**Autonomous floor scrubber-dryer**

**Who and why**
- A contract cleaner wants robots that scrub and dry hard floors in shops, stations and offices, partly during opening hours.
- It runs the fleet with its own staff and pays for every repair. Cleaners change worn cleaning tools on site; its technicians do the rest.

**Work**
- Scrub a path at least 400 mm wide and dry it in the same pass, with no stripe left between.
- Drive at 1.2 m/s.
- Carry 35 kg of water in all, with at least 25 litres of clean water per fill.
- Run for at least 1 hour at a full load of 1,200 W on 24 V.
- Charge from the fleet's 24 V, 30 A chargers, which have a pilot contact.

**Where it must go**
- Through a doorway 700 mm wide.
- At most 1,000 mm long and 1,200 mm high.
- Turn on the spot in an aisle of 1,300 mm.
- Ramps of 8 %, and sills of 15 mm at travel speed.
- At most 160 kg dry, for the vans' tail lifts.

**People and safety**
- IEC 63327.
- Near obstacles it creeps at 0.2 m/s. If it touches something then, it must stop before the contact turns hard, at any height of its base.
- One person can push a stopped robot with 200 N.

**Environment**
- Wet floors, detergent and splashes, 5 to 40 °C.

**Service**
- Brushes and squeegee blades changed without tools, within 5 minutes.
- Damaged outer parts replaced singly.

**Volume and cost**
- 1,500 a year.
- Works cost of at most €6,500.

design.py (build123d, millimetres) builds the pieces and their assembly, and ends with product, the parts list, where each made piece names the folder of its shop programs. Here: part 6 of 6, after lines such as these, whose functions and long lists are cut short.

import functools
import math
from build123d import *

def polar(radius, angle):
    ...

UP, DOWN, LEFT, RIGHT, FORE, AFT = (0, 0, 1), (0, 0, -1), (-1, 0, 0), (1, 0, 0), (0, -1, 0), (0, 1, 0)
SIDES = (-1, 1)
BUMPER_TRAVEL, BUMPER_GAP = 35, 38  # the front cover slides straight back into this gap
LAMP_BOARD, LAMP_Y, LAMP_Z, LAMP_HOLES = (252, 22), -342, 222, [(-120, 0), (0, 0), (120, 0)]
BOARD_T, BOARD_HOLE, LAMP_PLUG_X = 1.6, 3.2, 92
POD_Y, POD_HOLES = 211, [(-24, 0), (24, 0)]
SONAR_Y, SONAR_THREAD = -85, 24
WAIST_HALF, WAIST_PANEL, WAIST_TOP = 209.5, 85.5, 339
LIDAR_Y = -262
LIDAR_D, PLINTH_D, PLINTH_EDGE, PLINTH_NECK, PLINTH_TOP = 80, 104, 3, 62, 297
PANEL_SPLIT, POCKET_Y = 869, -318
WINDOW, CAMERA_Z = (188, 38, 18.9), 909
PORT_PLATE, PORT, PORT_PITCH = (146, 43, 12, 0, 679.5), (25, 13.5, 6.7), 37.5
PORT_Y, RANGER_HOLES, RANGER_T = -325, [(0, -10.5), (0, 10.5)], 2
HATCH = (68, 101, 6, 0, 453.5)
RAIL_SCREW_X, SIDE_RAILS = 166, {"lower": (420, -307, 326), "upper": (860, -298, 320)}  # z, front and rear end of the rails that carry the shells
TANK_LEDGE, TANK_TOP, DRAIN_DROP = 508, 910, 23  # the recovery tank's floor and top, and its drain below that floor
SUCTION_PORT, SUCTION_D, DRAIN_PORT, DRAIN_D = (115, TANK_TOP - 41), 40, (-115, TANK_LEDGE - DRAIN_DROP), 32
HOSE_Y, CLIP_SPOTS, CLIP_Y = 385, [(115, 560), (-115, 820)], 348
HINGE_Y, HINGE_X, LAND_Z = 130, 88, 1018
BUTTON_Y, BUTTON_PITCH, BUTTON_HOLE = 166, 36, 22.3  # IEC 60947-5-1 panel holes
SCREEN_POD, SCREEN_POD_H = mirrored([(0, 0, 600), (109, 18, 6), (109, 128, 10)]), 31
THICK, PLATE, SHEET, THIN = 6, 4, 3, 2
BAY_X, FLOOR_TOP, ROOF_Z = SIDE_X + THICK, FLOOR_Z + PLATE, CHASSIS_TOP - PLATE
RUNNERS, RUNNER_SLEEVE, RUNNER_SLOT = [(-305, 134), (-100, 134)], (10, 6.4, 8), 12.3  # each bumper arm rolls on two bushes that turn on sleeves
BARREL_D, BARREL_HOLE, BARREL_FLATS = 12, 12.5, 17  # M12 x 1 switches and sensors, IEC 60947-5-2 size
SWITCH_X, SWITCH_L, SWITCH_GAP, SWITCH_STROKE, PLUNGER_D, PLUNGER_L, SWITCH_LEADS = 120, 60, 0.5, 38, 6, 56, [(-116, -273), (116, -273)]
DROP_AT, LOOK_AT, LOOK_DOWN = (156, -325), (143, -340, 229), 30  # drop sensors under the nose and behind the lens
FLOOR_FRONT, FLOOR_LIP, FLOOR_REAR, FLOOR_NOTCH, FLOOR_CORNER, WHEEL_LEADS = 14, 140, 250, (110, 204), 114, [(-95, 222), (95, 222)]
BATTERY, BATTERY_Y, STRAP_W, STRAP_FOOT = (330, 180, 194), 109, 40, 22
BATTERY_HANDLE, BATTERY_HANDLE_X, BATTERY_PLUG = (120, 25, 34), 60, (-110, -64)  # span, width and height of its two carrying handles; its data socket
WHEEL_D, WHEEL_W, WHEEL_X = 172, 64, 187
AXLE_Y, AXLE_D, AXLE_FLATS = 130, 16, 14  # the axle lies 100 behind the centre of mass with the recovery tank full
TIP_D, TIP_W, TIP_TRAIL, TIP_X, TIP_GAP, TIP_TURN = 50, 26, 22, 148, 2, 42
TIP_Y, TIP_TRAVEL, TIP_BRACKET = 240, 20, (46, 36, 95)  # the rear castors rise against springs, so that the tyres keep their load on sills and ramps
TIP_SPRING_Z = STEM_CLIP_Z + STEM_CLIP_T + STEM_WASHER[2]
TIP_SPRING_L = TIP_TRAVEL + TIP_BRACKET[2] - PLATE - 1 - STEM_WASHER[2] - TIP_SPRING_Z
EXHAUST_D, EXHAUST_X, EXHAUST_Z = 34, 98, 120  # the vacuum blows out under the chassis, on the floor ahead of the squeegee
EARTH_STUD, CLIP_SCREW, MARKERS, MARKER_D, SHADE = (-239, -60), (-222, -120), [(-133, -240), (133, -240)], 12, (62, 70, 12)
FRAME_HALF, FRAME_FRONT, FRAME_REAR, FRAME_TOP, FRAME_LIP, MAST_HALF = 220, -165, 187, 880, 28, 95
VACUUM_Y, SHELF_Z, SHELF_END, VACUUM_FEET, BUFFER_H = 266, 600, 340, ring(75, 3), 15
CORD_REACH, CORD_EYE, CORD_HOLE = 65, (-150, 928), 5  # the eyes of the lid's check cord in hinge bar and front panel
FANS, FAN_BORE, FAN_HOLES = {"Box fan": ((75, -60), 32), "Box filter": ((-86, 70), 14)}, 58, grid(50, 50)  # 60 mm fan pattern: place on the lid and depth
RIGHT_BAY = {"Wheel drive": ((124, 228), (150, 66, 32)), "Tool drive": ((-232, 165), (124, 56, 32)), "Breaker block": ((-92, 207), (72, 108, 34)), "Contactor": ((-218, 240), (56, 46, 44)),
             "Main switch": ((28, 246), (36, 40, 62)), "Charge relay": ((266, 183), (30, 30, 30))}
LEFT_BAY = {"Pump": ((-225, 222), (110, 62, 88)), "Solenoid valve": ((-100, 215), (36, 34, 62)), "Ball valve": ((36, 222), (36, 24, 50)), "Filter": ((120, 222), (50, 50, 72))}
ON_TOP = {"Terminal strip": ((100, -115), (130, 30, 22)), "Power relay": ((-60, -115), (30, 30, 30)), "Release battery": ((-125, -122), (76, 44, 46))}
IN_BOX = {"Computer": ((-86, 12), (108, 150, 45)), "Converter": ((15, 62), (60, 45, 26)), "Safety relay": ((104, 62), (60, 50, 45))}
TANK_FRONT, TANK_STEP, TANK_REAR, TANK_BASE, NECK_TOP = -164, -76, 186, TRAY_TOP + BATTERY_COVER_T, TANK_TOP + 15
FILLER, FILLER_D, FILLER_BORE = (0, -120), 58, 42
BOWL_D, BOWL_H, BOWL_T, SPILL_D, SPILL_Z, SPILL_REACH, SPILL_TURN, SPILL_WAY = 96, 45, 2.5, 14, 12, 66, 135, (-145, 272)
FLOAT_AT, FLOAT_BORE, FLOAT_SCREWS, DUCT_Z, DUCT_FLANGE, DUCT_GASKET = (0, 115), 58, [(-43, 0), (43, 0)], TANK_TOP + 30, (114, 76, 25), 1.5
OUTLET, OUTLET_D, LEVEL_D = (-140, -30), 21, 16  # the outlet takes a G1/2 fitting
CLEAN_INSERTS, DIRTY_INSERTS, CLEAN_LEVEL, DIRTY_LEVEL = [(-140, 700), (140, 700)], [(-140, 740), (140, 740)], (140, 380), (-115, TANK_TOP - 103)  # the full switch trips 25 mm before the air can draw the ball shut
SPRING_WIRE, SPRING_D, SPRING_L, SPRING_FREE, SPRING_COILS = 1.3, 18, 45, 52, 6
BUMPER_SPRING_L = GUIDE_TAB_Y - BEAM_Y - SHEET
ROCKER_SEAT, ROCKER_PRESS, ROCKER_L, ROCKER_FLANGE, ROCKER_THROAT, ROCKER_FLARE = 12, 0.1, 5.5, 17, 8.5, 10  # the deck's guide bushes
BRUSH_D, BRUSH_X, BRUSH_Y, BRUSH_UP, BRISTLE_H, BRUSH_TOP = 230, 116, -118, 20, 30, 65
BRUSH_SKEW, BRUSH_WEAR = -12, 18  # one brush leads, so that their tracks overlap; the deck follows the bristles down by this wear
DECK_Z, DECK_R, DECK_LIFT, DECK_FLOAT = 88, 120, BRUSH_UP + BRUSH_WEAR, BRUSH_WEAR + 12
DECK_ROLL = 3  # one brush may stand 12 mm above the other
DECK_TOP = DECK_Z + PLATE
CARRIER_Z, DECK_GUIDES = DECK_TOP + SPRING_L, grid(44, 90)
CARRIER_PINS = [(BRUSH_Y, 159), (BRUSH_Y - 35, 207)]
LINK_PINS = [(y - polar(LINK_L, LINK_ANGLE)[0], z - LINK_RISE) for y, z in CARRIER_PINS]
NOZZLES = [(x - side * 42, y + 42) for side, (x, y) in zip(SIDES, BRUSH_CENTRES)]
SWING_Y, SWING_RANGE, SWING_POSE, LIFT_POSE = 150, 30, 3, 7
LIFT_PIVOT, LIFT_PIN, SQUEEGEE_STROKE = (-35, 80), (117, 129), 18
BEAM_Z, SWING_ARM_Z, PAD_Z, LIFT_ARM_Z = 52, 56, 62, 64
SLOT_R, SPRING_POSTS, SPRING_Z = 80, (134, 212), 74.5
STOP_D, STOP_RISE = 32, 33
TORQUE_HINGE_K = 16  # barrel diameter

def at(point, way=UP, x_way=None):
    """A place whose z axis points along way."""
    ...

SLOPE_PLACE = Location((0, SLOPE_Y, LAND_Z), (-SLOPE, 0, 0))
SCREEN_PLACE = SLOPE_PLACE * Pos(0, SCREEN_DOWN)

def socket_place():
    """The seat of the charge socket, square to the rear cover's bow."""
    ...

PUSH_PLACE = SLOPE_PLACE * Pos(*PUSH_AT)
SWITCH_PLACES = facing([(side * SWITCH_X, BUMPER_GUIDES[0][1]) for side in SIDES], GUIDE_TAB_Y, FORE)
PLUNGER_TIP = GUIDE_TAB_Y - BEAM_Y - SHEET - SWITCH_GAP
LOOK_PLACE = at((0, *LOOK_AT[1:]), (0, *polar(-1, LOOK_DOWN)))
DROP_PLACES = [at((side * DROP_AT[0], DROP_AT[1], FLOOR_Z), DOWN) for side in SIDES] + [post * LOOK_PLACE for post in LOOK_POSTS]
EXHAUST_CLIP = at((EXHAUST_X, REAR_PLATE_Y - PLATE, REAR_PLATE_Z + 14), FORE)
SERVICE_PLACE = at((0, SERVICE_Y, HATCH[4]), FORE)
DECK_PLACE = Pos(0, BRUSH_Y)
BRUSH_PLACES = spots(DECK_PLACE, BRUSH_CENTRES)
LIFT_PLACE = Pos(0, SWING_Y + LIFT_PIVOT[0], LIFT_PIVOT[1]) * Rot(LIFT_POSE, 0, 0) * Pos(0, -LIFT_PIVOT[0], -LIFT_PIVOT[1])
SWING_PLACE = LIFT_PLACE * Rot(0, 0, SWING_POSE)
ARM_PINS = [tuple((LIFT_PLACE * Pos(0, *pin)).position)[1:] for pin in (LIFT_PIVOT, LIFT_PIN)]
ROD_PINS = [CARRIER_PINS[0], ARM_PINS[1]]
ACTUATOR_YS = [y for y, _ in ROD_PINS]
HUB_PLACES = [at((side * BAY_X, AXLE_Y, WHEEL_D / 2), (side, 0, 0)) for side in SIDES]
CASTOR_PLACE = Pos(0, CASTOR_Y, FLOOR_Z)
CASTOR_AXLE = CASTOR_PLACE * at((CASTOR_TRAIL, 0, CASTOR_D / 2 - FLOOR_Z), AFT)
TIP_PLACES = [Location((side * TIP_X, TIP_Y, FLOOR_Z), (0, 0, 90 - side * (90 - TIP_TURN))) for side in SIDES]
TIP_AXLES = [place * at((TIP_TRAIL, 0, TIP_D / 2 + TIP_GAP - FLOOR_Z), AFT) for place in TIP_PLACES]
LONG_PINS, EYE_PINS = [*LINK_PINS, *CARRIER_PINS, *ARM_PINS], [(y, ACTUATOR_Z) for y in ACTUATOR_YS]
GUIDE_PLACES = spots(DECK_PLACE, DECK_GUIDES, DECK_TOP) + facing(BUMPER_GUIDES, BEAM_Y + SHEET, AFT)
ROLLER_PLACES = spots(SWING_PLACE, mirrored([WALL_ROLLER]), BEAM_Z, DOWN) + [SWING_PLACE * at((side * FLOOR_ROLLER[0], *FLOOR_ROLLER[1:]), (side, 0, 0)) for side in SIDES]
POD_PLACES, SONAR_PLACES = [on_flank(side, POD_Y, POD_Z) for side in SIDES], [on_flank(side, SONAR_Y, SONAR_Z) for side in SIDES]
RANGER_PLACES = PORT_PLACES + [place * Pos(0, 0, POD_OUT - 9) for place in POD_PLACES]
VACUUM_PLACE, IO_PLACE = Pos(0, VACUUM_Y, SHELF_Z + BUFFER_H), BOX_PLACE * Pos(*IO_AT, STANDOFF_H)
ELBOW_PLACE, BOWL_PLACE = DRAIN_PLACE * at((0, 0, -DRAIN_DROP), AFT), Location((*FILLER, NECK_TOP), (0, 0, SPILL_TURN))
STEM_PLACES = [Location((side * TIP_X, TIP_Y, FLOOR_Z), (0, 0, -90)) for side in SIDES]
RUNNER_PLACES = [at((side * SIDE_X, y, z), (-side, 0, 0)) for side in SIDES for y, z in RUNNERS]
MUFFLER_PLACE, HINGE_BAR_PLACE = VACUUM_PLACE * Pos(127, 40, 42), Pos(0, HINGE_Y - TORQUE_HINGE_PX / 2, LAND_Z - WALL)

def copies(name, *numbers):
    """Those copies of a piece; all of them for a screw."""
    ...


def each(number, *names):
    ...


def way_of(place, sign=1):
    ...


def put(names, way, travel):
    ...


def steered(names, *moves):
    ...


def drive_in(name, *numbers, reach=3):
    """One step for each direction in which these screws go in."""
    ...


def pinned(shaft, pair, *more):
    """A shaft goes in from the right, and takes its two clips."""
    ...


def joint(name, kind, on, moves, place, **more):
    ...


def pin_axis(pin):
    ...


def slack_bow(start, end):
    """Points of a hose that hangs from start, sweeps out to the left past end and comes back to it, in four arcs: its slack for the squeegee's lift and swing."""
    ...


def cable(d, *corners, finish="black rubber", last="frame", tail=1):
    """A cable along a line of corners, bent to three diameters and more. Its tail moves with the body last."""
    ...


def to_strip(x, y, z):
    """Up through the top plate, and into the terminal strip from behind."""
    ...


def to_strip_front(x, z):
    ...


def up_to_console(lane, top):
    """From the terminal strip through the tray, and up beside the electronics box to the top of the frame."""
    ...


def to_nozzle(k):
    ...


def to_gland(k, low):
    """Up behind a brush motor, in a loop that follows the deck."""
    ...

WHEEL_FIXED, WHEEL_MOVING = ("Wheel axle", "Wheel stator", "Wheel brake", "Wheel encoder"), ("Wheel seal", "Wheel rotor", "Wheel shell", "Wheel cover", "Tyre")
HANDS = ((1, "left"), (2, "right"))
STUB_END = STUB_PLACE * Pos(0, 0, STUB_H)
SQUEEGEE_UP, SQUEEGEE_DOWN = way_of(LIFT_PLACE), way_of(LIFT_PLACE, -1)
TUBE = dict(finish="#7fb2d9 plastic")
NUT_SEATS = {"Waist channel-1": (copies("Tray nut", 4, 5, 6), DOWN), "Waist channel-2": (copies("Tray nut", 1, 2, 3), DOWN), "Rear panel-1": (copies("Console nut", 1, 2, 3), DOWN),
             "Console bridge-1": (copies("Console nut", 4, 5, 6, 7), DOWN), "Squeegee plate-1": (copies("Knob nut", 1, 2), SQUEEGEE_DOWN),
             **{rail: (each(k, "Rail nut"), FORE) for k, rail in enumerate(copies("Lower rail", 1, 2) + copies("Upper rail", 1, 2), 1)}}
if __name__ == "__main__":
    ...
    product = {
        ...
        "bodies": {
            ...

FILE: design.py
            "squeegee": [*each(1, "Swing arm", "Squeegee plate", "Front wall", "Rear wall", "Front blade", "Rear blade", "Front band", "Rear band", "Hose stub", "Roller lug", "Star knob", "Knob nut"),
                         *each(2, "Roller lug", "Star knob", "Knob nut", "Spring post"), *copies("Blade screw"), *copies("Shoulder screw", 1, 2, 3, 4), *copies("Lock nut", 7, 8, 9, 10)],
            **{f"roller {k}": each(k, "Roller") for k in (1, 2, 3, 4)},
            "bumper": [*each(1, "Bumper beam", "Front cover", "Green lens", "Lamp board", "Left hood", "Right hood"), *copies("Lamp board screw"), *copies("Bumper screw"), *copies("Sensor post screw"),
                       *[name for k in (1, 2) for name in each(k, "Bumper arm", "Bumper spring", "Bumper guide", "Guide shim", "Sensor post") + each(k + 2, "Drop sensor", "Barrel nut") + each(k + 4, "Lock nut")]],
            **{f"{hand} plunger": each(k, "Switch plunger") for k, hand in HANDS},
            "vacuum fan": ["Vacuum fan-1"],
            "stop button": ["Stop button-1"],
            "lid": ["Lid-1", "Hinge bar-1", *copies("Hinge moving leaf", 1, 2), *copies("Lid screw")],
        },
        "joins": [
            # MIG fillet welds in chassis, bumper and upper frame, TIG in deck and squeegee
            *[[f"{plate}-1", f"{side} plate-1", "weld"] for plate in ("Floor plate", "Nose plate", "Rear plate", "Top plate") for side in ("Left", "Right")],
            ["Link post-1", "Nose plate-1", "weld"], ["Pivot lug-1", "Floor plate-1", "weld"],
            *[[name, "Top plate-1", "weld"] for name in ["Link post-1", *copies("Actuator clevis", 1, 2), *copies("Waist channel", 1, 2), *copies("Bulkhead", 1, 2)]],
            *[[stay, f"{hand.title()} plate-1", "weld"] for k, hand in HANDS for stay in each(k, "Front stay", "Cover stay", "Castor bracket")],
            *[[f"{side} mudguard-1", f"{side} plate-1", "weld"] for side in ("Left", "Right")],
            *[[arm, "Bumper beam-1", "weld"] for arm in copies("Bumper arm", 1, 2)],
            *[[panel, other, "weld"] for panel in ("Front panel-1", "Rear panel-1") for other in ["Tray-1", *copies("Lower rail", 1, 2), *copies("Upper rail", 1, 2)]],
            ["Vacuum shelf-1", "Rear panel-1", "weld"], ["Handle brace-1", "Rear panel-1", "weld"], ["Service post-1", "Tray-1", "weld"],
            *[[f"Shell lug-{k}", rib, "weld"] for k, rib in enumerate(copies("Shell rib", 1, 1, 3, 3), 1)],
            *[[f"Shell rib-{k}", rail, "weld"] for k in (1, 2, 3, 4) for rail in each((k + 1) // 2, "Lower rail", "Upper rail")],
            *[[rim, "Deck plate-1", "weld"] for rim in copies("Deck rim", 1, 2)],
            *[[name, "Squeegee plate-1", "weld"] for name in [*each(1, "Front wall", "Rear wall", "Hose stub", "Roller lug"), "Roller lug-2"]],
            *[[nut, seat, "weld"] for seat, (nuts, _) in NUT_SEATS.items() for nut in nuts],  # projection welded
            ["Tank outlet-1", "Clean tank-1", "weld"], ["Filler bowl-1", "Clean tank-1", "weld"], ["Drain elbow-1", "Recovery tank-1", "weld"],  # spin welded
            # The bushes are moulded oversize, and drawn at the size that their H7 seats give them
            *[[f"Pivot bush-{k}", seat, "press"] for k, seat in enumerate([*copies("Link post", 1, 1, 1, 1), *copies("Deck carrier", 1, 1, 1, 1), *copies("Pivot lug", 1, 1), *copies("Actuator clevis", 1, 1, 2, 2)], 1)],
            *[[bush, "Deck carrier-1", "press"] for bush in copies("Guide bush", 1, 2, 3, 4)],
            *[[f"Stem bush-{k}", seat, "press"] for k, seat in enumerate(copies("Castor bracket", 1, 2, 1, 2), 1)],
            *[[f"Door nut-{k}", "Left cover-1" if k < 3 else "Right cover-1", "press"] for k in range(1, 5)],
            *[[mount, "Tray-1", "snap"] for mount in copies("Tie mount", 1, 2, 3)],
            *[[boot, "Battery-1", "press"] for boot in copies("Terminal boot", 1, 2)], ["Socket cap-1", "Charge socket-1", "press"],
            ["Left hood-1", "Drop sensor-3", "press"], ["Right hood-1", "Drop sensor-4", "press"],
            *[[f"Standoff-{k}", "Electronics box-1", "press"] for k in range(1, 7)],
            *[[f"Clinch nut-{k}", "Electronics box-1", "press"] for k in range(1, 11)],
            *[[f"Tank insert-{k}", "Clean tank-1" if k < 3 else "Recovery tank-1", "overmould"] for k in range(1, 7)],
            *[[f"Magnet-{k}", f"Brush hub-{(k + 2) // 3}", "glue"] for k in range(1, 7)],
            *[[f"Magnet-{k}", f"Brush block-{(k + 2) // 3}", "magnet"] for k in range(1, 7)],
            ["Level seal-1", "Clean tank-1", "press"], ["Level seal-2", "Recovery tank-1", "press"], *[[*each(k, "Level switch", "Level seal"), "press"] for k in (1, 2)],
            ["Filler plug-1", "Filler bowl-1", "press"],
            ["Suction seal-1", "Recovery tank-1", "press"],
            ["Suction pipe-1", "Suction seal-1", "press"], ["Drain hose-1", "Drain pipe-1", "press"], ["Drain clamp-1", "Drain hose-1", "clamp"], ["Drain plug-1", "Drain hose-1", "press"],
            ["Muffler-1", "Vacuum motor-1", "press"], ["Muffler clip-1", "Muffler-1", "clamp"],  # the socket is pushed on, and its clip draws it tight
            ["Debris basket-1", "Recovery tank-1", "rests"], ["Tank gasket-1", "Recovery tank-1", "rests"],  # the gasket is drawn as the vacuum squeezes it
            ["Tank gasket-1", "Tank cover-1", "glue"], ["Box gasket-1", "Box lid-1", "glue"],
            ["Green lens-1", "Front cover-1", "glue"], ["Camera window-1", "Camera surround-1", "glue"],  # by double-sided sealing tape
            ["Port plate-1", "Front shell-1", "snap"], ["Hatch-1", "Front shell-1", "snap"],
        ],
        "joints": [
            *[joint(f"{hand} wheel", "hinge", "frame", f"{hand} wheel", at((side * (WHEEL_X + WHEEL_W / 2), AXLE_Y, WHEEL_D / 2), RIGHT)) for side, (_, hand) in zip(SIDES, HANDS)],
            joint("castor swivel", "hinge", "frame", "castor fork", CASTOR_PLACE),
            joint("castor wheel", "hinge", "castor fork", "castor wheel", CASTOR_AXLE),
            *[joint(f"{hand} rear spring", "slide", "frame", f"{hand} rear stem", STEM_PLACES[k - 1] * Pos(0, 0, TIP_TRAVEL), range=[0, TIP_TRAVEL]) for k, hand in HANDS],
            *[joint(f"{hand} rear swivel", "hinge", f"{hand} rear stem", f"{hand} rear fork", TIP_PLACES[k - 1]) for k, hand in HANDS],
            *[joint(f"{hand} rear wheel", "hinge", f"{hand} rear fork", f"{hand} rear wheel", TIP_AXLES[k - 1]) for k, hand in HANDS],
            joint("lower link", "hinge", "frame", "lower link", pin_axis(LINK_PINS[0])),
            joint("upper link", "hinge", "frame", "upper link", pin_axis(LINK_PINS[1])),
            joint("carrier", "hinge", "lower link", "carrier", pin_axis(CARRIER_PINS[0])),
            joint("deck actuator eye", "hinge", "frame", "deck actuator", pin_axis(EYE_PINS[0])),
            joint("deck lift", "slide", "deck actuator", "deck rod", at((0, *ROD_PINS[0]), DOWN), range=[0, DECK_LIFT]),  # as its end switches are set
            # The floor lifts the deck against its springs, by what is left of the bristles' wear and 12 mm more on a crest, and rolls it; it pitches in the same bushes, and no stop ends these ranges
            joint("deck float", "turn-slide", "carrier", "deck", DECK_PLACE * Pos(0, 0, CARRIER_Z + ROCKER_L / 2), about=AFT,
                  range={"slide": [0, DECK_FLOAT], "turn": [-DECK_ROLL, DECK_ROLL]}, after={"deck lift": DECK_FLOAT - 2}, holds_by="load"),
            *[joint(f"{hand} brush", "hinge", "deck", f"{hand} brush", BRUSH_PLACES[k - 1] * Pos(0, 0, DECK_TOP)) for k, hand in HANDS],
            joint("lift arm", "hinge", "frame", "lift arm", pin_axis(ARM_PINS[0])),
            joint("squeegee actuator eye", "hinge", "frame", "squeegee actuator", pin_axis(EYE_PINS[1])),
            # The blades land at the end of this range; the rod runs on 4 mm in the lift arm's slots to its end switch
            joint("squeegee lift", "slide", "squeegee actuator", "squeegee rod", at((0, *ROD_PINS[1]), DOWN), range=[0, SQUEEGEE_STROKE]),
            joint("squeegee swing", "hinge", "lift arm", "squeegee", LIFT_PLACE * Pos(0, 0, SWING_ARM_Z), range=[-SWING_RANGE - SWING_POSE, SWING_RANGE - SWING_POSE], holds_by="load"),
            *[joint(f"roller {k}", "hinge", "squeegee", f"roller {k}", place) for k, place in enumerate(ROLLER_PLACES, 1)],
            joint("bumper", "slide", "frame", "bumper", at((0, *RUNNERS[0]), AFT), range=[0, BUMPER_TRAVEL]),
            *[joint(f"{hand} bumper switch", "slide", "frame", f"{hand} plunger", SWITCH_PLACES[k - 1] * at((0, 0, PLUNGER_TIP), DOWN), range=[0, SWITCH_STROKE]) for k, hand in HANDS],
            joint("vacuum fan", "hinge", "frame", "vacuum fan", VACUUM_PLACE),
            joint("stop button", "slide", "frame", "stop button", at((0, BUTTON_Y, LAND_Z + STOP_RISE), DOWN), range=[0, 5]),
            # The check cord among the cables comes taut at the end of this range; no stop is listed for it
            joint("lid", "hinge", "frame", "lid", at((0, HINGE_Y, LAND_Z + TORQUE_HINGE_K / 2), LEFT), range=[0, 80], holds_by=["Hinge fixed leaf-1", "Hinge moving leaf-1"]),
        ],
        "loops": [{"between": pair, "at": [0, *pin], "axis": RIGHT} for pair, pin in
                  ((["upper link", "carrier"], CARRIER_PINS[1]), (["deck rod", "lower link"], ROD_PINS[0]), (["squeegee rod", "lift arm"], ROD_PINS[1]))],
        "stops": [
            {"joint": "bumper", "at": 0, "between": ["Guide shim-1", "Nose plate-1"]},
            {"joint": "bumper", "at": BUMPER_TRAVEL, "between": ["Bumper beam-1", "Nose plate-1"]},
            {"joint": "deck float.slide", "at": 0, "between": ["Guide screw-1", "Guide bush-1"]},
            *[{"joint": f"{hand} rear spring", "at": end, "between": each(k, *pair)} for k, hand in HANDS for end, pair in ((0, ("Stem clip", "Stem bush")), (TIP_TRAVEL, ("Rear castor stem", "Castor bracket")))],
            *[{"joint": "squeegee swing", "at": side * SWING_RANGE - SWING_POSE, "between": ["Swing arm-1", "Swing collar-2"]} for side in SIDES],
        ],
        "followers": [{"joint": f"{hand} bumper switch", "between": [f"Switch plunger-{k}", "Bumper beam-1"], "toward": -1} for k, hand in HANDS],

        "springs": [
            *[{"copy": f"Guide spring-{k}" if k < 5 else f"Bumper spring-{k - 4}", "from": ["deck" if k < 5 else "bumper", list(place.position)],
               "to": ["carrier" if k < 5 else "frame", list((place * Pos(0, 0, SPRING_L if k < 5 else BUMPER_SPRING_L)).position)]}
              for k, place in enumerate(GUIDE_PLACES, 1)],
            *[{"copy": f"Castor spring-{k}", "from": [f"{hand} rear stem", list((STEM_PLACES[k - 1] * Pos(0, 0, TIP_SPRING_Z)).position)],
               "to": ["frame", list((STEM_PLACES[k - 1] * Pos(0, 0, TIP_SPRING_Z + TIP_SPRING_L)).position)]} for k, hand in HANDS],
            {"copy": "Centring spring-1", "from": ["lift arm", list((LIFT_PLACE * Pos(0, SPRING_POSTS[0], SPRING_Z)).position)], "to": ["squeegee", list((SWING_PLACE * Pos(0, SPRING_POSTS[1], SPRING_Z)).position)]},
        ],
        # The wheels run to 200 rpm; the controller keeps them to 1.2 m/s, and to 0.2 m/s when lidar or drop sensors see something near
        # From 0.2 m/s the full robot stops within the bumper's 35 mm, down the ramp too: 1.5 to open the contacts, 12 in the 60 ms of relay and brakes, and 16.4 of braking
        "drives": [
            *[{"joint": f"{hand} wheel", "by": each(k, "Wheel stator", "Wheel rotor"), "rated": 15, "peak": 23, "speed": 800, "brake": True} for k, hand in HANDS],
            *[{"joint": f"{hand} brush", "by": each(k, "Brush motor", "Brush motor shaft"), "rated": 5.5, "peak": 11, "speed": 1620} for k, hand in HANDS],
            *[{"joint": name, "by": each(k, "Actuator housing", "Actuator rod"), "rated": 500, "peak": 500, "speed": 10} for k, name in ((1, "deck lift"), (2, "squeegee lift"))],
            {"joint": "vacuum fan", "by": each(1, "Vacuum motor", "Vacuum fan"), "rated": 0.15, "peak": 0.3, "speed": 96000},
        ],
        "tools": [{"on": "Clean tank-1", "at": [0, -10, 500], "payload_kg": 35}],
        "carries": [{"on": ["Clean tank-1"], "newtons": 345}],
        "rolls": {"along": FORE, "wheels": [[f"{hand} wheel", f"Tyre-{k}"] for k, hand in HANDS]},
        # Rails
        #   24 V battery, 100 A: through the main switch and the 80 A main fuse to the contactor and to the auxiliary, standby and charge breakers
        #   24 V charge, 30 A: its own breaker, then the charge relay, which only the charger's pilot closes, so the open socket is dead
        #   24 V switched, 65 A: contactor to the breakers of the wheel drive (40 A) and the tool drive (brushes 30 A, vacuum 20 A)
        #   24 V standby, 2 A: its own breaker, terminal strip, key switch and release battery, all on cores of 0.5 mm2
        #   24 V auxiliary, 15 A: power relay, terminal strip, IO board; 12 V 6 A and 5 V 3 A from the converter for computer, lidar, screen and sensors
        # Loads
        #   hub motors (15 A, 23 A peak), their brakes and encoders: wheel drive, one hybrid cable through each hollow axle
        #   brush motors (10 A, 20 A peak) and vacuum motor (15 A, with its own cooling fan): tool drive, one cable each
        #   both drives and the battery's BMS: computer, by the CAN line through the terminal strip
        #   lift actuators (1.5 A): reversing relays of the IO board; pump, solenoid and lamp board: its transistors; all by the terminal strip; markers: a transistor, by their own leads
        #   drop sensors (RS-485), side range sensors and sonars: IO board by strip and trunk; level switches: IO board; lidar, camera, front ports, screen and service socket: computer; box fan: with the converter
        #   key switch: its start contact closes the power relay, and its on contact keeps that closed through the IO board's hold relay (J13, by the trunk)
        #     When the BMS reports a tenth of the charge, the computer raises deck and squeegee and halts, and the IO board drops its hold relay; only the release battery's charger draws current then
        #   release button: from the release battery, which the standby rail keeps charged, by the terminal strip, to the brakes through the wheel drive's release input; the robot can be pushed while it is held
        #   charger's pilot: charge relay, whose NC contact lies in the contactor's coil circuit and so bars driving; by strip and trunk also an optocoupler of the IO board (J3)
        #   stop button (two NC contacts) and reset: first input of the safety relay, latched; it drops the contactor, whose mirror contact it checks,
        #     the wheel drive's safe torque off, the tool drive's enable and the IO board's load supply; the brakes then close
        #   bumper switches (two NC contacts each, in series): second input, with automatic reset; it drops safe torque off and enable, and the brakes close. One channel also opens the wheel drive's forward inhibit
        #     Both inputs are reported to the IO board (J12), whose back-off output mutes the second for 3 s at most, so the robot can only reverse until the bumper is free
        "cables": [
            cable(7, (130, 36, 306), (130, -22, 306), (130, -22, 254), (206, -22, 254), (206, 10, 254), finish="red rubber"),  # battery plus to the main switch
            cable(7, (212, 10, 234), (212, -56, 234), finish="red rubber"),  # on to the main fuse
            cable(7, (95, 36, 306), (95, -22, 306), (95, -22, 245), (206, -22, 245), (206, -56, 245)),  # battery minus
            *[cable(7, (202, -128, z), (202, -190, z), finish="red rubber") for z in (232, 250)],  # to the contactor and back
            cable(10, (200, -128, 186), (200, -170, 186)),  # tool drive, for the brushes, 2 cores of 4 mm2
            cable(8, (200, -128, 170), (200, -170, 170)),  # tool drive, for the vacuum, 2 cores of 2.5 mm2
            cable(11, (207, -56, 203), (207, 49, 203)),  # wheel drive, 2 cores of 6 mm2
            cable(10, (socket_place() * Pos(0, 0, -28)).position, (197, 285, 211), (197, 268, 198)),  # charge socket to its relay, 2 cores of 4 mm2 and the pilot
            cable(10, (212, 270, 188), (264, 270, 188), (264, -92, 197), (216, -92, 197)),  # on to its breaker, 2 cores of 4 mm2
            cable(4, (212, 257, 191), (228, 257, 191), (228, -33, 194), *to_strip(132, -33, 194)),  # pilot and the charge relay's NC contact, 4 cores
            cable(3, (192, -56, 224), (192, -24, 224), *to_strip(147, -24, 224), finish="red rubber"),  # standby supply
            cable(4, (BATTERY_PLUG[0], BATTERY_Y + BATTERY_PLUG[1] - BARREL_D / 2, 306), (BATTERY_PLUG[0], -68, 306), (65, -68, 306), (65, -100, 300)),  # CAN from the BMS
            cable(5, (-60, -100, 294), (-60, -78, 294), (38, -78, 294), (38, -100, 294)),  # power relay
            cable(4, (-110, -100, 301), (-110, -84, 301), (54, -84, 301), (54, -100, 301)),  # release battery, 3 cores
            cable(5, (200, -56, 235), (200, -32, 235), *to_strip(150, -32, 235)),  # auxiliary supply
            *[cable(7, (200, 199, z), (200, 222, z), (x, 222, z), (x, 222, 86), (x, AXLE_Y, 86), (math.copysign(BAY_X - 18, x), AXLE_Y, 86)) for (x, _), z in zip(WHEEL_LEADS, (237, 227))],  # hub motors
            cable(6, (214, -200, 187), (238, -200, 187), (238, -12, 172), *to_gland(1, 172), last="deck", tail=2),  # right brush motor
            cable(6, (214, -185, 143), (247, -185, 143), (247, -12, 160), *to_gland(0, 160), last="deck", tail=2),  # left brush motor
            cable(6, (214, -230, 187), (252, -230, 187), (252, 256, 187), (252, 256, 245), (125, 256, 245), (125, VACUUM_Y, 542), (45, VACUUM_Y, 542)),  # vacuum motor
            cable(4, (195, 49, 206), (195, -8, 206), *to_strip(141, -8, 206)),  # CAN to the wheel drive
            cable(6, (200, 49, 213), (200, -16, 213), *to_strip(158, -16, 213)),  # safe torque off, brake release, forward inhibit and tool enable, 10 cores
            cable(4, (214, 80, 256), (236, 80, 256), (236, 80, 218), (236, -266, 218), (236, -266, 187), (214, -266, 187)),  # CAN and enable on to the tool drive
            cable(4, (226, -218, 240), (245, -218, 240), (245, -42, 240), *to_strip(120, -42, 240)),  # contactor coil and mirror contact
            *[cable(3, (place * Pos(0, 0, -7)).position, (side * 268, POD_Y, 232), (side * 268, 185, 270), (side * 256, -10, 270), (side * 256, -42, z), *to_strip(x, -42, z))
              for place, side, x, z in zip(RANGER_PLACES[3:], SIDES, (58, 112), (250, 224))],  # side range sensors
            *[cable(3, (place * Pos(0, 0, -26)).position, (side * 226, SONAR_Y, 144), (side * 226, y, 184), *to_strip(x, y, 184)) for place, side, x, y in zip(SONAR_PLACES, SIDES, (78, 104), (-20, -42))],  # sonars
            cable(3, (-230, -250, 251), (-230, -250, 266), (-230, -60, 266), (-230, -24, 254), *to_strip(44, -24, 254)),  # pump
            cable(3, (-230, -100, 230), (-230, -100, 244), (-230, -16, 244), *to_strip(51, -16, 244)),  # solenoid valve
            cable(4, *to_strip(84, -34, 262)[::-1], (64, -80, 259), (28, BRUSH_Y + 38, 259), last="deck actuator"),  # deck actuator
            cable(4, (165, -115, 297), (185, -115, 297), (185, 240, 297), (72, 240, 297), (72, 240, 259), (72, ACTUATOR_YS[1] + 38, 259), (28, ACTUATOR_YS[1] + 38, 259),
                  last="squeegee actuator"),  # squeegee actuator, clear of the battery's way
            *[cable(3, (place * Pos(0, 0, PLUNGER_TIP - SWITCH_STROKE - SWITCH_L)).position, (side * SWITCH_X, -275, 78), (side * SWITCH_X, -275, z), (side * SWITCH_X, -215, z), (x, -215, z), *to_strip_front(x, z))
              for place, side, x, z in zip(SWITCH_PLACES, SIDES, (66, 78), (268, 258))],  # bumper switches
            *[cable(3, (place * Pos(0, 0, -30)).position, (side * DROP_AT[0], DROP_AT[1], 145), (side * 163, -262, 145), (side * 163, -262, z), (side * 163, -220, z), (x, -220, z), *to_strip_front(x, z))
              for place, side, x, z in zip(DROP_PLACES[:2], SIDES, (70, 82), (263, 253))],  # drop sensors under the nose
            *[cable(3, *to_strip_front(x, z)[::-1], (x, -235, z), (side * LOOK_AT[0], -235, z), *[(place * Pos(0, 0, back)).position for back in (-45, -30)], last="bumper", tail=4)
              for place, side, x, z in zip(DROP_PLACES[2:], SIDES, (74, 86), (258, 248))],  # drop sensors behind the lens
            cable(3, *to_strip_front(LAMP_PLUG_X, 266)[::-1], (LAMP_PLUG_X, -275, 266), (LAMP_PLUG_X, -297, LAMP_Z), (LAMP_PLUG_X, LAMP_Y + BOARD_T, LAMP_Z), last="bumper", tail=3),  # lamp board
            cable(5, (0, LIDAR_Y, PLINTH_TOP), (0, LIDAR_Y, 250), (0, -185, 250), (-70, -185, 260), (-70, -185, 462)),  # lidar
            cable(10, (50, -130, 294), (50, -185, 294), (50, -185, 420), (46, -184, 440)),  # trunk, 12 cores: side sensors, sonars, pilot and power hold
            cable(6, (60, -130, 294), (60, -185, 294), (60, -185, 355), (74, -185, 380), (74, -185, 420), (78, -183, 439)),  # leads of pump, valve and lamp board
            cable(3, (66, -130, 299), (66, -180, 299), (66, -180, 355), (110, -181.5, 385), (110, -181.5, 416), (98, -181, 439)),  # bus of the drop sensors
            cable(5, (39, -130, 290), (39, -185, 290), (-13, -185, 290), (-13, -185, 420), (-15, -183, 458)),  # supply of the IO board
            cable(5, (39, -130, 298), (39, -185, 298), (-7, -185, 298), (-7, -185, 420), (0, -183, 439)),  # leads of the lift actuators
            cable(4, (40, -122, 304), (40, -122, 326), (-46, -185, 326), (-46, -185, 462)),  # CAN from the computer
            # Safety lead, 16 cores of 0.25 mm2: contactor's coil 2, mirror contact 2, bumper 4, safe torque off 4, tool enable 2
            cable(8, (52, -124, 304), (44, -146, 316), (26, -185, 316), (26, -185, 414), (26, -212, 440), (26, -212, 495), (88, -206, 540), (88, -206, 562)),
            *[cable(3, (x, y, WAIST_TOP + 12), (x, y, 366), (end, -185, 366), (end, -185, 420), (end, -181, 440)) for (x, y), end in zip(MARKERS, (108, 112))],  # marker lamps
            cable(3, (CLEAN_LEVEL[0], TANK_FRONT - 12, CLEAN_LEVEL[1]), (CLEAN_LEVEL[0], -214, 380), (110, -214, 380), (110, -188.5, 380), (110, -188.5, 420), (116, -181, 440)),  # clean level switch
            cable(3, (EARTH_STUD[0], EARTH_STUD[1] - 4, 357), (-236, -100, 349), (-236, -210, 349), (-84, -210, 349), (-73, -188.5, 372), (-73, -188.5, 462), finish="#7aa52c rubber"),  # frame bond
            cable(4, (5, -181.6, 526), (5, -181.6, 564.5)),  # converter input
            cable(2, (40, -196, 575), (40, -220, 575), (75, -220, 485), (75, -240, 485)),  # box fan
            cable(3, (SERVICE_PLACE * Pos(0, 0, -30)).position, (0, -255, HATCH[4]), (-46, -255, 380), (-46, -188.7, 380), (-46, -188.7, 462)),  # service socket
            cable(4, (-15, -184, 590), (-32, -184, 590)),  # computer supply
            cable(4, (-16, -181.6, 500), (-32, -181.6, 500)),  # computer to IO board
            cable(5, (104, -182.1, 526), (104, -182.1, 562)),  # safety relay's supply and the loads' contact
            cable(4, (83, -181.6, 526), (83, -181.6, 562)),  # its reports and its muting input, 5 cores
            cable(5, (0, POCKET_Y + 14, CAMERA_Z), (0, -250, CAMERA_Z), (-72, -185, 760), (-72, -185, 612)),  # camera
            *[cable(2.5, (k * PORT_PITCH, PORT_Y + 7, PORT_PLATE[4]), (k * PORT_PITCH, -280, PORT_PLATE[4]), (-67.5, -185 + 3 * k, 680), (-67.5, -185 + 3 * k, 612)) for k in (-1, 0, 1)],  # front range sensors
            cable(5, (-110, -185, 612), (-110, -185, 916), (-228, -185, 916), (-228, 150, 916), (-200, 205, 955), (-120, 215, 955), (SCREEN_PLACE * Pos(0, 0, -35)).position, (SCREEN_PLACE * Pos(0, 0, SCREEN_POD_H - 20)).position),  # screen
            *[cable(4, (98 + 4.4 * k, -185, 612), (98 + 4.4 * k, -185, 920 - 5 * k), (228, -185, 920 - 5 * k), (228, BUTTON_Y - 10 * k, 920 - 5 * k), (130, BUTTON_Y - 10 * k, 962),
                    (k * BUTTON_PITCH, BUTTON_Y, 956 + 6 * k), (k * BUTTON_PITCH, BUTTON_Y, LAND_Z - 42)) for k in (0, 1)],  # stop button, 4 cores, and reset button
            cable(5, *up_to_console(0, 926), (228, 182, 926), (130, 182, 956), (0, 180, 956), (-BUTTON_PITCH, BUTTON_Y, 956), (-BUTTON_PITCH, BUTTON_Y, LAND_Z - 42)),  # key switch, 3 cores
            cable(4, *up_to_console(1, 909), (228, 205, 909), (PUSH_PLACE * Pos(0, 0, -65)).position, (PUSH_PLACE * Pos(0, 0, -42)).position),  # release button, 2 cores
            cable(4, (DIRTY_LEVEL[0], TANK_REAR + 12, DIRTY_LEVEL[1]), (DIRTY_LEVEL[0], 228, DIRTY_LEVEL[1]), (-234, 228, DIRTY_LEVEL[1]), (-234, 100, DIRTY_LEVEL[1]), (-234, 100, 910), (-234, -200, 910),
                  (58, -200, 910), (58, -185, 700), (58, -185, 560), (66, -181, 526)),  # recovery level switch
            # Check cord of the lid: wire rope of 325 mm; its crimped loops and its slack are left out
            {"d": 2, "finish": "stainless steel", "through": [["frame", [CORD_EYE[0], FRAME_FRONT, CORD_EYE[1]], [0.26, 0.9, 0.35]],
                                                              ["lid", list((HINGE_BAR_PLACE * Pos(-HINGE_X, -CORD_REACH, -THICK)).position), [0, 0.6, 0.8]]]},
            # Solution: tank, shut-off valve, filter, pump, solenoid valve, two nozzles
            cable(8, (*OUTLET, TANK_BASE - 32), (*OUTLET, 222), (-205, OUTLET[1], 222), (-205, 6, 222), **TUBE),
            cable(8, (-205, 66, 222), (-205, 83, 222), **TUBE),
            cable(8, (-205, 157, 222), (-205, 200, 222), (-264, 200, 190), (-264, -30, 190), (-265, -110, 222), (-265, -156, 222), **TUBE),
            cable(8, (-205, -156, 222), (-205, -130, 222), **TUBE),
            cable(8, (-205, -70, 208), (-205, -38, 208), (NOZZLES[0][0], -38, 208), *to_nozzle(0), last="deck", tail=3, **TUBE),
            cable(8, (-205, -70, 222), (-205, -41, 222), (-160, -41, 222), (-135, -28, 216), (-100, -26, 198), (NOZZLES[1][0], -26, 198), *to_nozzle(1), last="deck", tail=3, **TUBE),
            cable(8, (-205, 36, 246), (-205, 36, 273), (-266, 36, 273), (-266, 150, 256), **TUBE),  # the clean tank's drain hose, stowed behind the door
            cable(SPILL_D, *[(BOWL_PLACE * Pos(reach, 0, SPILL_Z)).position for reach in (SPILL_REACH, 268)], (-190, SPILL_WAY[1], 926), (-190, SPILL_WAY[1], 600), (*SPILL_WAY, 400), (*SPILL_WAY, 150),
                  **TUBE),  # overflow of the filler bowl, to the floor ahead of the squeegee
            # Air: squeegee to tank, float duct to vacuum motor, and muffler out under the chassis
            {"d": 38, "finish": "black rubber", "through": [["frame", [SUCTION_PORT[0], HOSE_Y, SUCTION_PORT[1] - 70], DOWN],
                                                            *slack_bow(Vector(SUCTION_PORT[0], HOSE_Y, CLIP_SPOTS[0][1] - 8), STUB_END.position),
                                                            ["squeegee", list(STUB_END.position), way_of(STUB_END, -1)]]},
            cable(34, (0, FLOAT_AT[1] + 36, DUCT_Z), (0, VACUUM_Y, DUCT_Z), (0, VACUUM_Y, SHELF_Z + BUFFER_H + 100)),
            {"d": EXHAUST_D, "finish": "black rubber", "through": [["frame", list(point), DOWN] for point in (
                (MUFFLER_PLACE * Pos(0, 0, -130)).position, *[(EXHAUST_X, 258, z) for z in (350, 270)], *[(EXHAUST_X, EXHAUST_CLIP.position.Y - HOSE_Y + CLIP_Y, z) for z in (175, EXHAUST_Z)])]},
        ],
        "order": [
            # Weld nuts
            *[{"group": seat.lower(), "steps": [{"put": [seat]}, steered(nuts, [12 * v for v in way], (0, 0, -80)) if "rail" in seat else put(nuts, way, 30)]} for seat, (nuts, way) in NUT_SEATS.items()],
            # Chassis weldment; it is coated before its bushes go in, and stays on a stand until the brushes are fitted
            {"put": ["Floor plate-1"]}, put(["Pivot lug-1"], DOWN, 40), put(["Left plate-1"], LEFT, 40), put(each(1, "Nose plate", "Rear plate"), RIGHT, 400), put(["Right plate-1"], RIGHT, 40),
            put(["Link post-1", *copies("Castor bracket", 1, 2)], UP, 200), put(["Left mudguard-1"], LEFT, 40), put(["Right mudguard-1"], RIGHT, 40),
            put(each(1, "Front stay", "Cover stay"), LEFT, 40), put(each(2, "Front stay", "Cover stay"), RIGHT, 40), put(["Top plate-1"], UP, 40),
            put(copies("Actuator clevis", 1, 2), UP, 60), put(["@waist channel-1"], UP, 80), put(["@waist channel-2"], UP, 80), put(copies("Bulkhead", 1, 2), UP, 80),
            steered(copies("Pivot bush", 1, 3), (-12, 0, 0), (0, -150, 0)), steered(copies("Pivot bush", 2, 4), (12, 0, 0), (0, -150, 0)),
            *[steered(copies("Pivot bush", k), (12 * (-1) ** k, 0, 0), (0, 0, 80 if k > 10 else -60)) for k in range(9, 15)],
            put(each(1, "Side trim", "Rear trim"), LEFT, 130), put(each(2, "Side trim", "Rear trim"), RIGHT, 130), put([*copies("Roof trim", 1, 2, 3), "Trunk trim-1"], UP, 80), put(copies("Floor grommet", 1, 2, 3, 4, 5), UP, 20),
            *[steered(copies("Stem bush", k, k + 1), (0, 0, way), (0, 55, 0), (0, 0, -140)) for k, way in ((1, 10), (3, -10))],
            # Wheels
            *[put(each(k, *WHEEL_FIXED, *WHEEL_MOVING) + copies("Wheel bearing inner ring", k, k + 2) + copies("Wheel bearing outer ring", k, k + 2), HUB_PLACES[k - 1], 120) for k, _ in HANDS],
            put(["Axle nut-1"], RIGHT, 20), put(["Axle nut-2"], LEFT, 20),
            put(each(1, "Castor plate", "Castor fork", "Castor wheel", "Castor tread"), DOWN, 60),
            *[steered(copies("Castor screw", k, k + 2), (0, 0, 58), (0, way, 0), (0, 0, -180)) for k, way in ((1, -50), (2, 60))],
            *[steered(copies("Castor plate nut", k, k + 2), (0, 0, -12), (0, way, 0), (0, 0, -100)) for k, way in ((1, -12), (2, 12))],
            # The castor springs go in held short in a clamp
            *[steered(names, (0, 55, 0), (0, 0, -170)) for names in (copies("Castor spring", 1, 2), copies("Stem washer", 1, 2, 3, 4))],
            *[put(each(k, "Rear castor stem", "Rear castor fork", "Rear castor wheel", "Rear castor tread"), DOWN, 175) for k, _ in HANDS], steered(copies("Stem clip", 1, 2), (0, 55, 0), (0, 0, -140)),
            # Drop sensors under the nose, and the clip of the exhaust hose
            put(copies("Drop sensor", 1, 2), DOWN, 45), steered(copies("Barrel nut", 1, 2), (0, 0, 35), (0, -60, 0)),
            steered(["Exhaust clip-1"], (0, -2, 0), (0, 0, -170)), steered(["Exhaust clip screw-1"], (0, -36, 0), (0, 0, -170)),
            # Lidar
            put(["Lidar plinth-1"], UP, 70), put(each(1, "Lidar", "Lidar window"), UP, 60), *drive_in("Lidar screw"),
            # Deck lift
            *[step for k in (2, 1) for step in (steered(each(k, "Lift link"), (0, 70, 0), (0, 0, -240)), *pinned(f"Link shaft-{k}", k))],
            put(each(1, "Actuator housing", "Actuator rod"), DOWN, 280), *pinned("Eye pin-1", 7),
            {"group": "carrier", "steps": [{"put": ["Deck carrier-1"]}, put(copies("Pivot bush", 5, 7), LEFT, 12), put(copies("Pivot bush", 6, 8), RIGHT, 12), put(copies("Guide bush", 1, 2, 3, 4), UP, 100),
                                           put(copies("Guide screw", 1, 2, 3, 4), UP, 150)]},
            put(["@carrier"], DOWN, 220), *pinned("Link shaft-3", 3), *pinned("Link shaft-4", 4), put(copies("Guide spring", 1, 2, 3, 4), DOWN, 65),
            # Bumper
            *[put(each(k, "Bumper switch", "Switch plunger"), FORE, 70) for k, _ in HANDS], put(copies("Barrel nut", 5, 6), AFT, 45), put(copies("Barrel nut", 7, 8), FORE, 50),
            put(copies("Guide shim", 1, 2), AFT, 45), put(copies("Bumper guide", 1, 2), AFT, 75), put(copies("Bumper spring", 1, 2), FORE, 75),
            {"group": "bumper", "steps": [{"put": ["Bumper beam-1"]}, put(copies("Bumper arm", 1, 2), AFT, 20),
                                          *[put(copies(name, k, k + 1), way, 15) for name in ("Runner bush", "Runner sleeve") for k, way in ((1, LEFT), (3, RIGHT))]]},
            put(["@bumper"], FORE, 330), *drive_in("Runner screw"), put(copies("Lock nut", 5, 6), FORE, 15),
            *[steered(each(k, name), way_of(place, 15), (0, 90 * (k % 2) - 10, 0), (0, 0, -150)) for name in ("Runner washer", "Runner nut") for k, place in enumerate(RUNNER_PLACES, 1)],
            # Brush deck
            *[{"group": f"{hand} hub", "steps": [{"put": each(k, "Brush hub")}, put(copies("Magnet", 3 * k - 2, 3 * k - 1, 3 * k), DOWN, 20), *drive_in("Drive lug", 3 * k - 2, 3 * k - 1, 3 * k)]} for k, hand in HANDS],
            {"group": "deck", "steps": [
                {"put": ["Deck plate-1"]}, put(copies("Deck rim", 1, 2), DOWN, 30), put(copies("Nozzle", 1, 2), UP, 20), put(copies("Nozzle nut", 1, 2), DOWN, 40),
                *[put(each(k, name), (*polar(way, BRUSH_SKEW), 0), 260) for k, way in ((1, 1), (2, -1)) for name in ("Deck skirt", "Skirt band")], *drive_in("Skirt screw"),
                *[put(each(k, "Brush motor", "Brush motor shaft"), UP, 60) for k, _ in HANDS], *drive_in("Motor screw", reach=150), put(copies("Motor nut", *range(1, 9)), DOWN, 70), put(copies("Key", 1, 2), RIGHT, 10),
                *[put([f"@{hand} hub"], DOWN, 70) for _, hand in HANDS], put(copies("Hub washer", 1, 2), DOWN, 40), *drive_in("Hub screw")]},
            put(["@deck"], DOWN, 260), put(copies("Lock nut", 1, 2, 3, 4), DOWN, 15),
            # Squeegee lift
            put(each(2, "Actuator housing", "Actuator rod"), DOWN, 320), *pinned("Eye pin-2", 8),
            {"group": "arms", "steps": [
                {"put": ["Lift arm-1"]}, put(["Slide pad-1"], SQUEEGEE_DOWN, 20), put(["Swing arm-1"], SQUEEGEE_DOWN, 20), put(copies("Swing collar", 1, 2), SQUEEGEE_DOWN, 20),
                put(copies("Swing screw", 1, 2), SQUEEGEE_DOWN, 30), put(copies("Large lock nut", 1, 2) + copies("Spring post", 1, 2), SQUEEGEE_UP, 100), put(["Centring spring-1"], SQUEEGEE_UP, 100)]},
            put(["@arms"], DOWN, 170), *pinned("Link shaft-5", 5), *pinned("Link shaft-6", 6, (0, 50, 0), (0, 0, -160)),
            # Plumbing and drives
            put(each(1, *RIGHT_BAY), RIGHT, 120), put(each(1, *LEFT_BAY), LEFT, 120), put(each(1, *ON_TOP), UP, 70), *drive_in("Unit screw", reach=110),
            # Covers of the base
            put(["Waist wall-1"], RIGHT, 140), put(["Waist wall-2"], LEFT, 140), *drive_in("Waist screw"),
            *[step for k, hand in HANDS for step in (
                {"group": f"{hand} pod", "steps": [{"put": each(k, "Side pod")}, put(each(k + 3, "Range sensor", "Range lens"), way_of(POD_PLACES[k - 1], -1), 30), *drive_in("Pod sensor screw", 2 * k - 1, 2 * k)]},
                {"group": f"{hand} cover", "steps": [{"put": [f"{hand.title()} cover-1"]}, put([f"@{hand} pod"], POD_PLACES[k - 1], 20), *drive_in("Pod screw", 2 * k - 1, 2 * k),
                                                     put(each(k, "Sonar"), SONAR_PLACES[k - 1], 35), put(each(k, "Sensor nut"), way_of(SONAR_PLACES[k - 1], -1), 30),
                                                     put(copies("Door nut", 2 * k - 1, 2 * k), way_of(POD_PLACES[k - 1], -1), 10)]},
                put([f"@{hand} cover"], (LEFT, RIGHT)[k - 1], 100), put(each(k, "Service door"), POD_PLACES[k - 1], 30))], *drive_in("Door screw"),
            {"group": "rear cover", "steps": [{"put": ["Rear cover-1"]}, put(["Charge socket-1"], socket_place(), 40), put(["Sensor nut-3"], way_of(socket_place(), -1), 30), put(["Socket cap-1"], socket_place(), 15)]},
            put(["@rear cover"], AFT, 120), *drive_in("Cover screw"), *drive_in("Rear cover screw"), *drive_in("Stay screw"),
            *[{"group": f"{hand} drop sensor", "steps": [{"put": each(k, "Sensor post")}, put(each(k + 2, "Drop sensor"), LOOK_PLACE, 35), put(each(k + 2, "Barrel nut"), way_of(LOOK_PLACE, -1), 35),
                                                         put([f"{hand.title()} hood-1"], LOOK_PLACE, 10)]} for k, hand in HANDS],
            {"group": "front cover", "steps": [{"put": ["Front cover-1"]}, put(["Green lens-1"], FORE, 80), put(["Lamp board-1"], AFT, 160), *drive_in("Lamp board screw"),
                                               *[put([f"@{hand} drop sensor"], AFT, 160) for _, hand in HANDS], *drive_in("Sensor post screw")]},
            put(["@front cover"], FORE, 230), *drive_in("Bumper screw"),
            # Upper frame
            {"group": "upper frame", "steps": [
                {"put": ["Tray-1"]}, put(["Front panel-1"], UP, 30), put(["@rear panel-1"], UP, 30), put(each(1, "Vacuum shelf", "Handle brace"), AFT, 60),
                *[put([f"@{rail} rail-{k}"], way, 90) for rail in SIDE_RAILS for k, way in ((1, LEFT), (2, RIGHT))], put(copies("Shell rib", 1, 2), LEFT, 90), put(copies("Shell rib", 3, 4), RIGHT, 90),
                put(copies("Shell lug", 1, 2), LEFT, 40), put(copies("Shell lug", 3, 4), RIGHT, 40), put(each(1, "Service post", "Tray grommet"), UP, 30),
                put(["Tray trim-1", "Rear trim-3", *copies("Tie mount", 1, 2, 3)], DOWN, 20), put(copies("Peg grommet", 1, 2, 3, 4), AFT, 15), put(["Service socket-1"], FORE, 40), put(["Button nut-5"], AFT, 35),
                put(each(1, "Lidar shade", "Red marker", "White marker"), DOWN, 20), *drive_in("Shade screw"), *drive_in("Earth stud"), put(["Large lock nut-3", "Cable clip-1", *copies("Marker nut", 1, 2)], UP, 20),
                *drive_in("Cable clip screw")]},
            put(["@upper frame"], UP, 40), *drive_in("Tray screw"),
            # The battery is lowered through the tray by its handles, and comes out that way when the tanks are lifted
            steered(["Battery-1"], (0, 0, 182), (0, -16, 0), (0, 0, 740)), steered(["Battery strap-1"], (0, 0, 70), (0, -50, 0), (0, 0, 680)),
            steered(["Strap screw-2"], (0, 0, 100), (0, 200, 0)), put(["Strap screw-1", *copies("Terminal boot", 1, 2)], UP, 680),
            steered(["Battery cover-1"], (0, 0, 4), (0, 520, 0)), *drive_in("Battery cover screw"),
            put(copies("Rubber mount", 1, 2, 3), UP, 15), put(copies("Mount nut", 1, 2, 3), DOWN, 15), steered(each(1, "Vacuum motor", "Vacuum fan"), (0, 0, 90), (0, 170, 0)), *drive_in("Vacuum screw", reach=110),
            {"group": "muffler", "steps": [{"put": ["Muffler-1"]}, put(["Muffler clip-1"], LEFT, 20)]}, put(["@muffler"], RIGHT, 200),
            {"group": "box", "steps": [{"put": ["Electronics box-1"]}, put(copies("Standoff", *range(1, 7)), AFT, 15), put(copies("Grommet", *range(1, 8)), DOWN, 10),
                                       put(copies("Cable gland", 1, 2, 3, 4), UP, 15), steered(copies("Gland nut", 1, 2, 3, 4), (0, 0, -10), (0, -70, 0)),
                                       put(copies("Clinch nut", *range(1, 7)), AFT, 10), *[steered(copies("Clinch nut", k, k + 1), (way, 0, 0), (0, -20, 0)) for k, way in ((7, 6), (9, -6))],
                                       put(each(1, "IO board", *IN_BOX), FORE, 70), *drive_in("Electronics screw")]},
            steered(["@box"], (0, -30, 0), (0, 0, 90), (0, -150, 0)), *drive_in("Box screw"),
            {"group": "box lid", "steps": [{"put": ["Box lid-1"]}, put(["Box gasket-1"], AFT, 30), put(each(1, *FANS), FORE, 20), *drive_in("Fan screw")]},
            steered(["@box lid"], (0, -24, 0), (0, 0, 90), (0, -130, 0)), *drive_in("Box lid screw"),
            # Tanks
            {"group": "clean tank", "steps": [{"put": ["Clean tank-1"]}, put(["Tank outlet-1"], DOWN, 15), put([*copies("Tank insert", 1, 2), "Level seal-1"], FORE, 20), put(["Filler bowl-1"], UP, 20),
                                              put(["Filler plug-1"], UP, 60)]},
            put(["@clean tank"], UP, 700),
            {"group": "recovery tank", "steps": [{"put": ["Recovery tank-1"]}, put([*copies("Tank insert", 3, 4), "Suction seal-1", "Level seal-2"], AFT, 20), put(["Drain elbow-1"], DOWN, 15), put(copies("Tank insert", 5, 6), UP, 40),
                                                 put(["Duct gasket-1"], UP, 40), put(each(1, "Float duct", "Float ball"), UP, 120), *drive_in("Duct screw")]},
            put(["@recovery tank"], UP, 560), put(copies("Tank washer", 1, 2), FORE, 20), put(copies("Tank washer", 3, 4), AFT, 20), *drive_in("Tank screw"),
            put(["Level switch-1"], FORE, 70), put(["Level switch-2"], AFT, 70), put(["Debris basket-1"], UP, 170),
            {"group": "tank cover", "steps": [{"put": ["Tank cover-1"]}, put(["Tank gasket-1"], DOWN, 20)]}, put(["@tank cover"], UP, 130),
            # Front shell
            {"group": "camera", "steps": [{"put": ["Camera surround-1"]}, put(["Camera window-1"], FORE, 20), put(each(1, "Camera", "Camera optics"), AFT, 30), *drive_in("Camera screw")]},
            {"group": "ports", "steps": [{"put": ["Port plate-1"]}, *[put(each(k, "Range sensor", "Range lens"), AFT, 20) for k in (1, 2, 3)], *drive_in("Port screw")]},

            {"group": "front shell", "steps": [{"put": ["Front shell-1"]}, put(["Lower panel-1"], FORE, 40), put(["@camera"], FORE, 50), *drive_in("Panel screw"), put(["@ports"], FORE, 30), put(["Hatch-1"], FORE, 30)]},
            put(["@front shell"], FORE, 420), *drive_in("Front shell screw"),
            # Console, rear shell and lid
            {"group": "screen", "steps": [{"put": ["Screen pod-1"]}, put(["Screen-1"], way_of(SLOPE_PLACE, -1), 40), *drive_in("Screen screw")]},
            {"group": "console", "steps": [{"put": ["Console-1"]}, put(each(1, "Key switch", "Reset button"), UP, 50), put(each(1, "Stop switch", "Stop button"), UP, 50), put(copies("Button nut", 1, 2, 3), DOWN, 45),
                                           put(["Release button-1"], SLOPE_PLACE, 50), put(["Button nut-4"], way_of(SLOPE_PLACE, -1), 45),
                                           put(["@console bridge-1"], DOWN, 90), put(["@screen"], SLOPE_PLACE, 40), *drive_in("Screen pod screw")]},
            put(["@console"], UP, 100), put(copies("Console washer", 1, 2, 3), UP, 40), *drive_in("Console screw"),
            put(copies("Handle sleeve", 1, 2), SLOPE_PLACE, 20), put(["Handle-1"], SLOPE_PLACE, 40), steered(copies("Handle screw"), way_of(SLOPE_PLACE, -45), (0, 120, 0)),
            {"group": "rear shell", "steps": [{"put": ["Rear shell-1"]}, put(each(1, "Suction hose clip", "Drain hose clip", "Suction grommet", "Drain grommet"), AFT, 20), *drive_in("Hose clip screw"),
                                              put(copies("Clip nut", 1, 2), FORE, 10)]},
            put(["@rear shell"], AFT, 400), *drive_in("Rear shell screw"), *drive_in("Seam screw"), put(each(1, "Suction pipe", "Drain pipe"), AFT, 330),
            {"group": "drain hose", "steps": [{"put": ["Drain hose-1"]}, put(["Drain clamp-1"], FORE, 20)]}, put(["@drain hose"], AFT, 60), put(["Drain plug-1"], UP, 25),
            {"group": "lid", "steps": [{"put": ["Lid-1"]}, put(["Hinge bar-1"], DOWN, 120), *[put(each(k, "Hinge fixed leaf", "Hinge moving leaf", "Hinge pin"), UP, 30) for k, _ in HANDS], *drive_in("Lid screw")]},
            put(["@lid"], UP, 160), *drive_in("Hinge screw"),
            # Brushes and squeegee
            *[put(each(k, "Brush block", "Bristles"), DOWN, 80) for k, _ in HANDS],
            {"group": "squeegee", "steps": [
                {"put": ["@squeegee plate-1"]}, put(each(1, "Front wall", "Rear wall"), SQUEEGEE_DOWN, 40), put(copies("Roller lug", 1, 2), SQUEEGEE_DOWN, 50), put(["Hose stub-1"], SQUEEGEE_UP, 20),
                *[put([name], SQUEEGEE_DOWN, 50) for name in each(1, "Front blade", "Rear blade", "Front band", "Rear band")], *drive_in("Blade screw"),
                *[step for k, place in enumerate(ROLLER_PLACES, 1) for step in (put(each(k, "Roller"), place, 60), put(each(k, "Shoulder screw"), place, 65), put(each(k + 6, "Lock nut"), way_of(place, -1), 15))]]},
            steered(["@squeegee"], (0, 200, 24.5)), steered(copies("Star knob", 1, 2), way_of(LIFT_PLACE, 25), (0, 120, 0)),
        ],
        "show": [
            {"move": {"castor swivel": 90, "left rear swivel": TIP_TURN - 90, "right rear swivel": 90 - TIP_TURN, "deck lift": DECK_LIFT - 0.2, "deck float.slide": BRUSH_WEAR,
                      "squeegee lift": SQUEEGEE_STROKE, "squeegee swing": -SWING_POSE}, "seconds": 1.5},
            {"move": {"roll": 500, "left brush": 1440, "right brush": -1440, "vacuum fan": 3600, "castor wheel": -760, "squeegee swing": 20}, "light": True, "seconds": 1.5, "steady": True},
            {"move": {"roll": 1000, "left brush": 2880, "right brush": -2880, "vacuum fan": 7200, "castor wheel": -1520, "squeegee swing": -22}, "seconds": 1.5, "steady": True},
            {"move": {"deck lift": 0, "deck float.slide": 0, "squeegee lift": 0, "squeegee swing": 0}, "seconds": 1},
            {"move": {"lid": 75}, "seconds": 1.2},
        ],
        # The flows end where the hoses begin
        "spec": {"size": [622, 880, 1051], "grams": 140000, "volts": 24, "watts": 1200, "loads": [{"on": "Handle-1", "newtons": 200, "way": FORE}],
                 "flows": [{"of": "water", "in": [*FILLER, TANK_TOP - 20], "out": [*OUTLET, TANK_BASE - 30], "bore": 5},
                           {"of": "air", "in": [SUCTION_PORT[0], HOSE_Y, SUCTION_PORT[1] - 68], "out": [FLOAT_AT[0], FLOAT_AT[1] + 34, DUCT_Z]}]},
    }
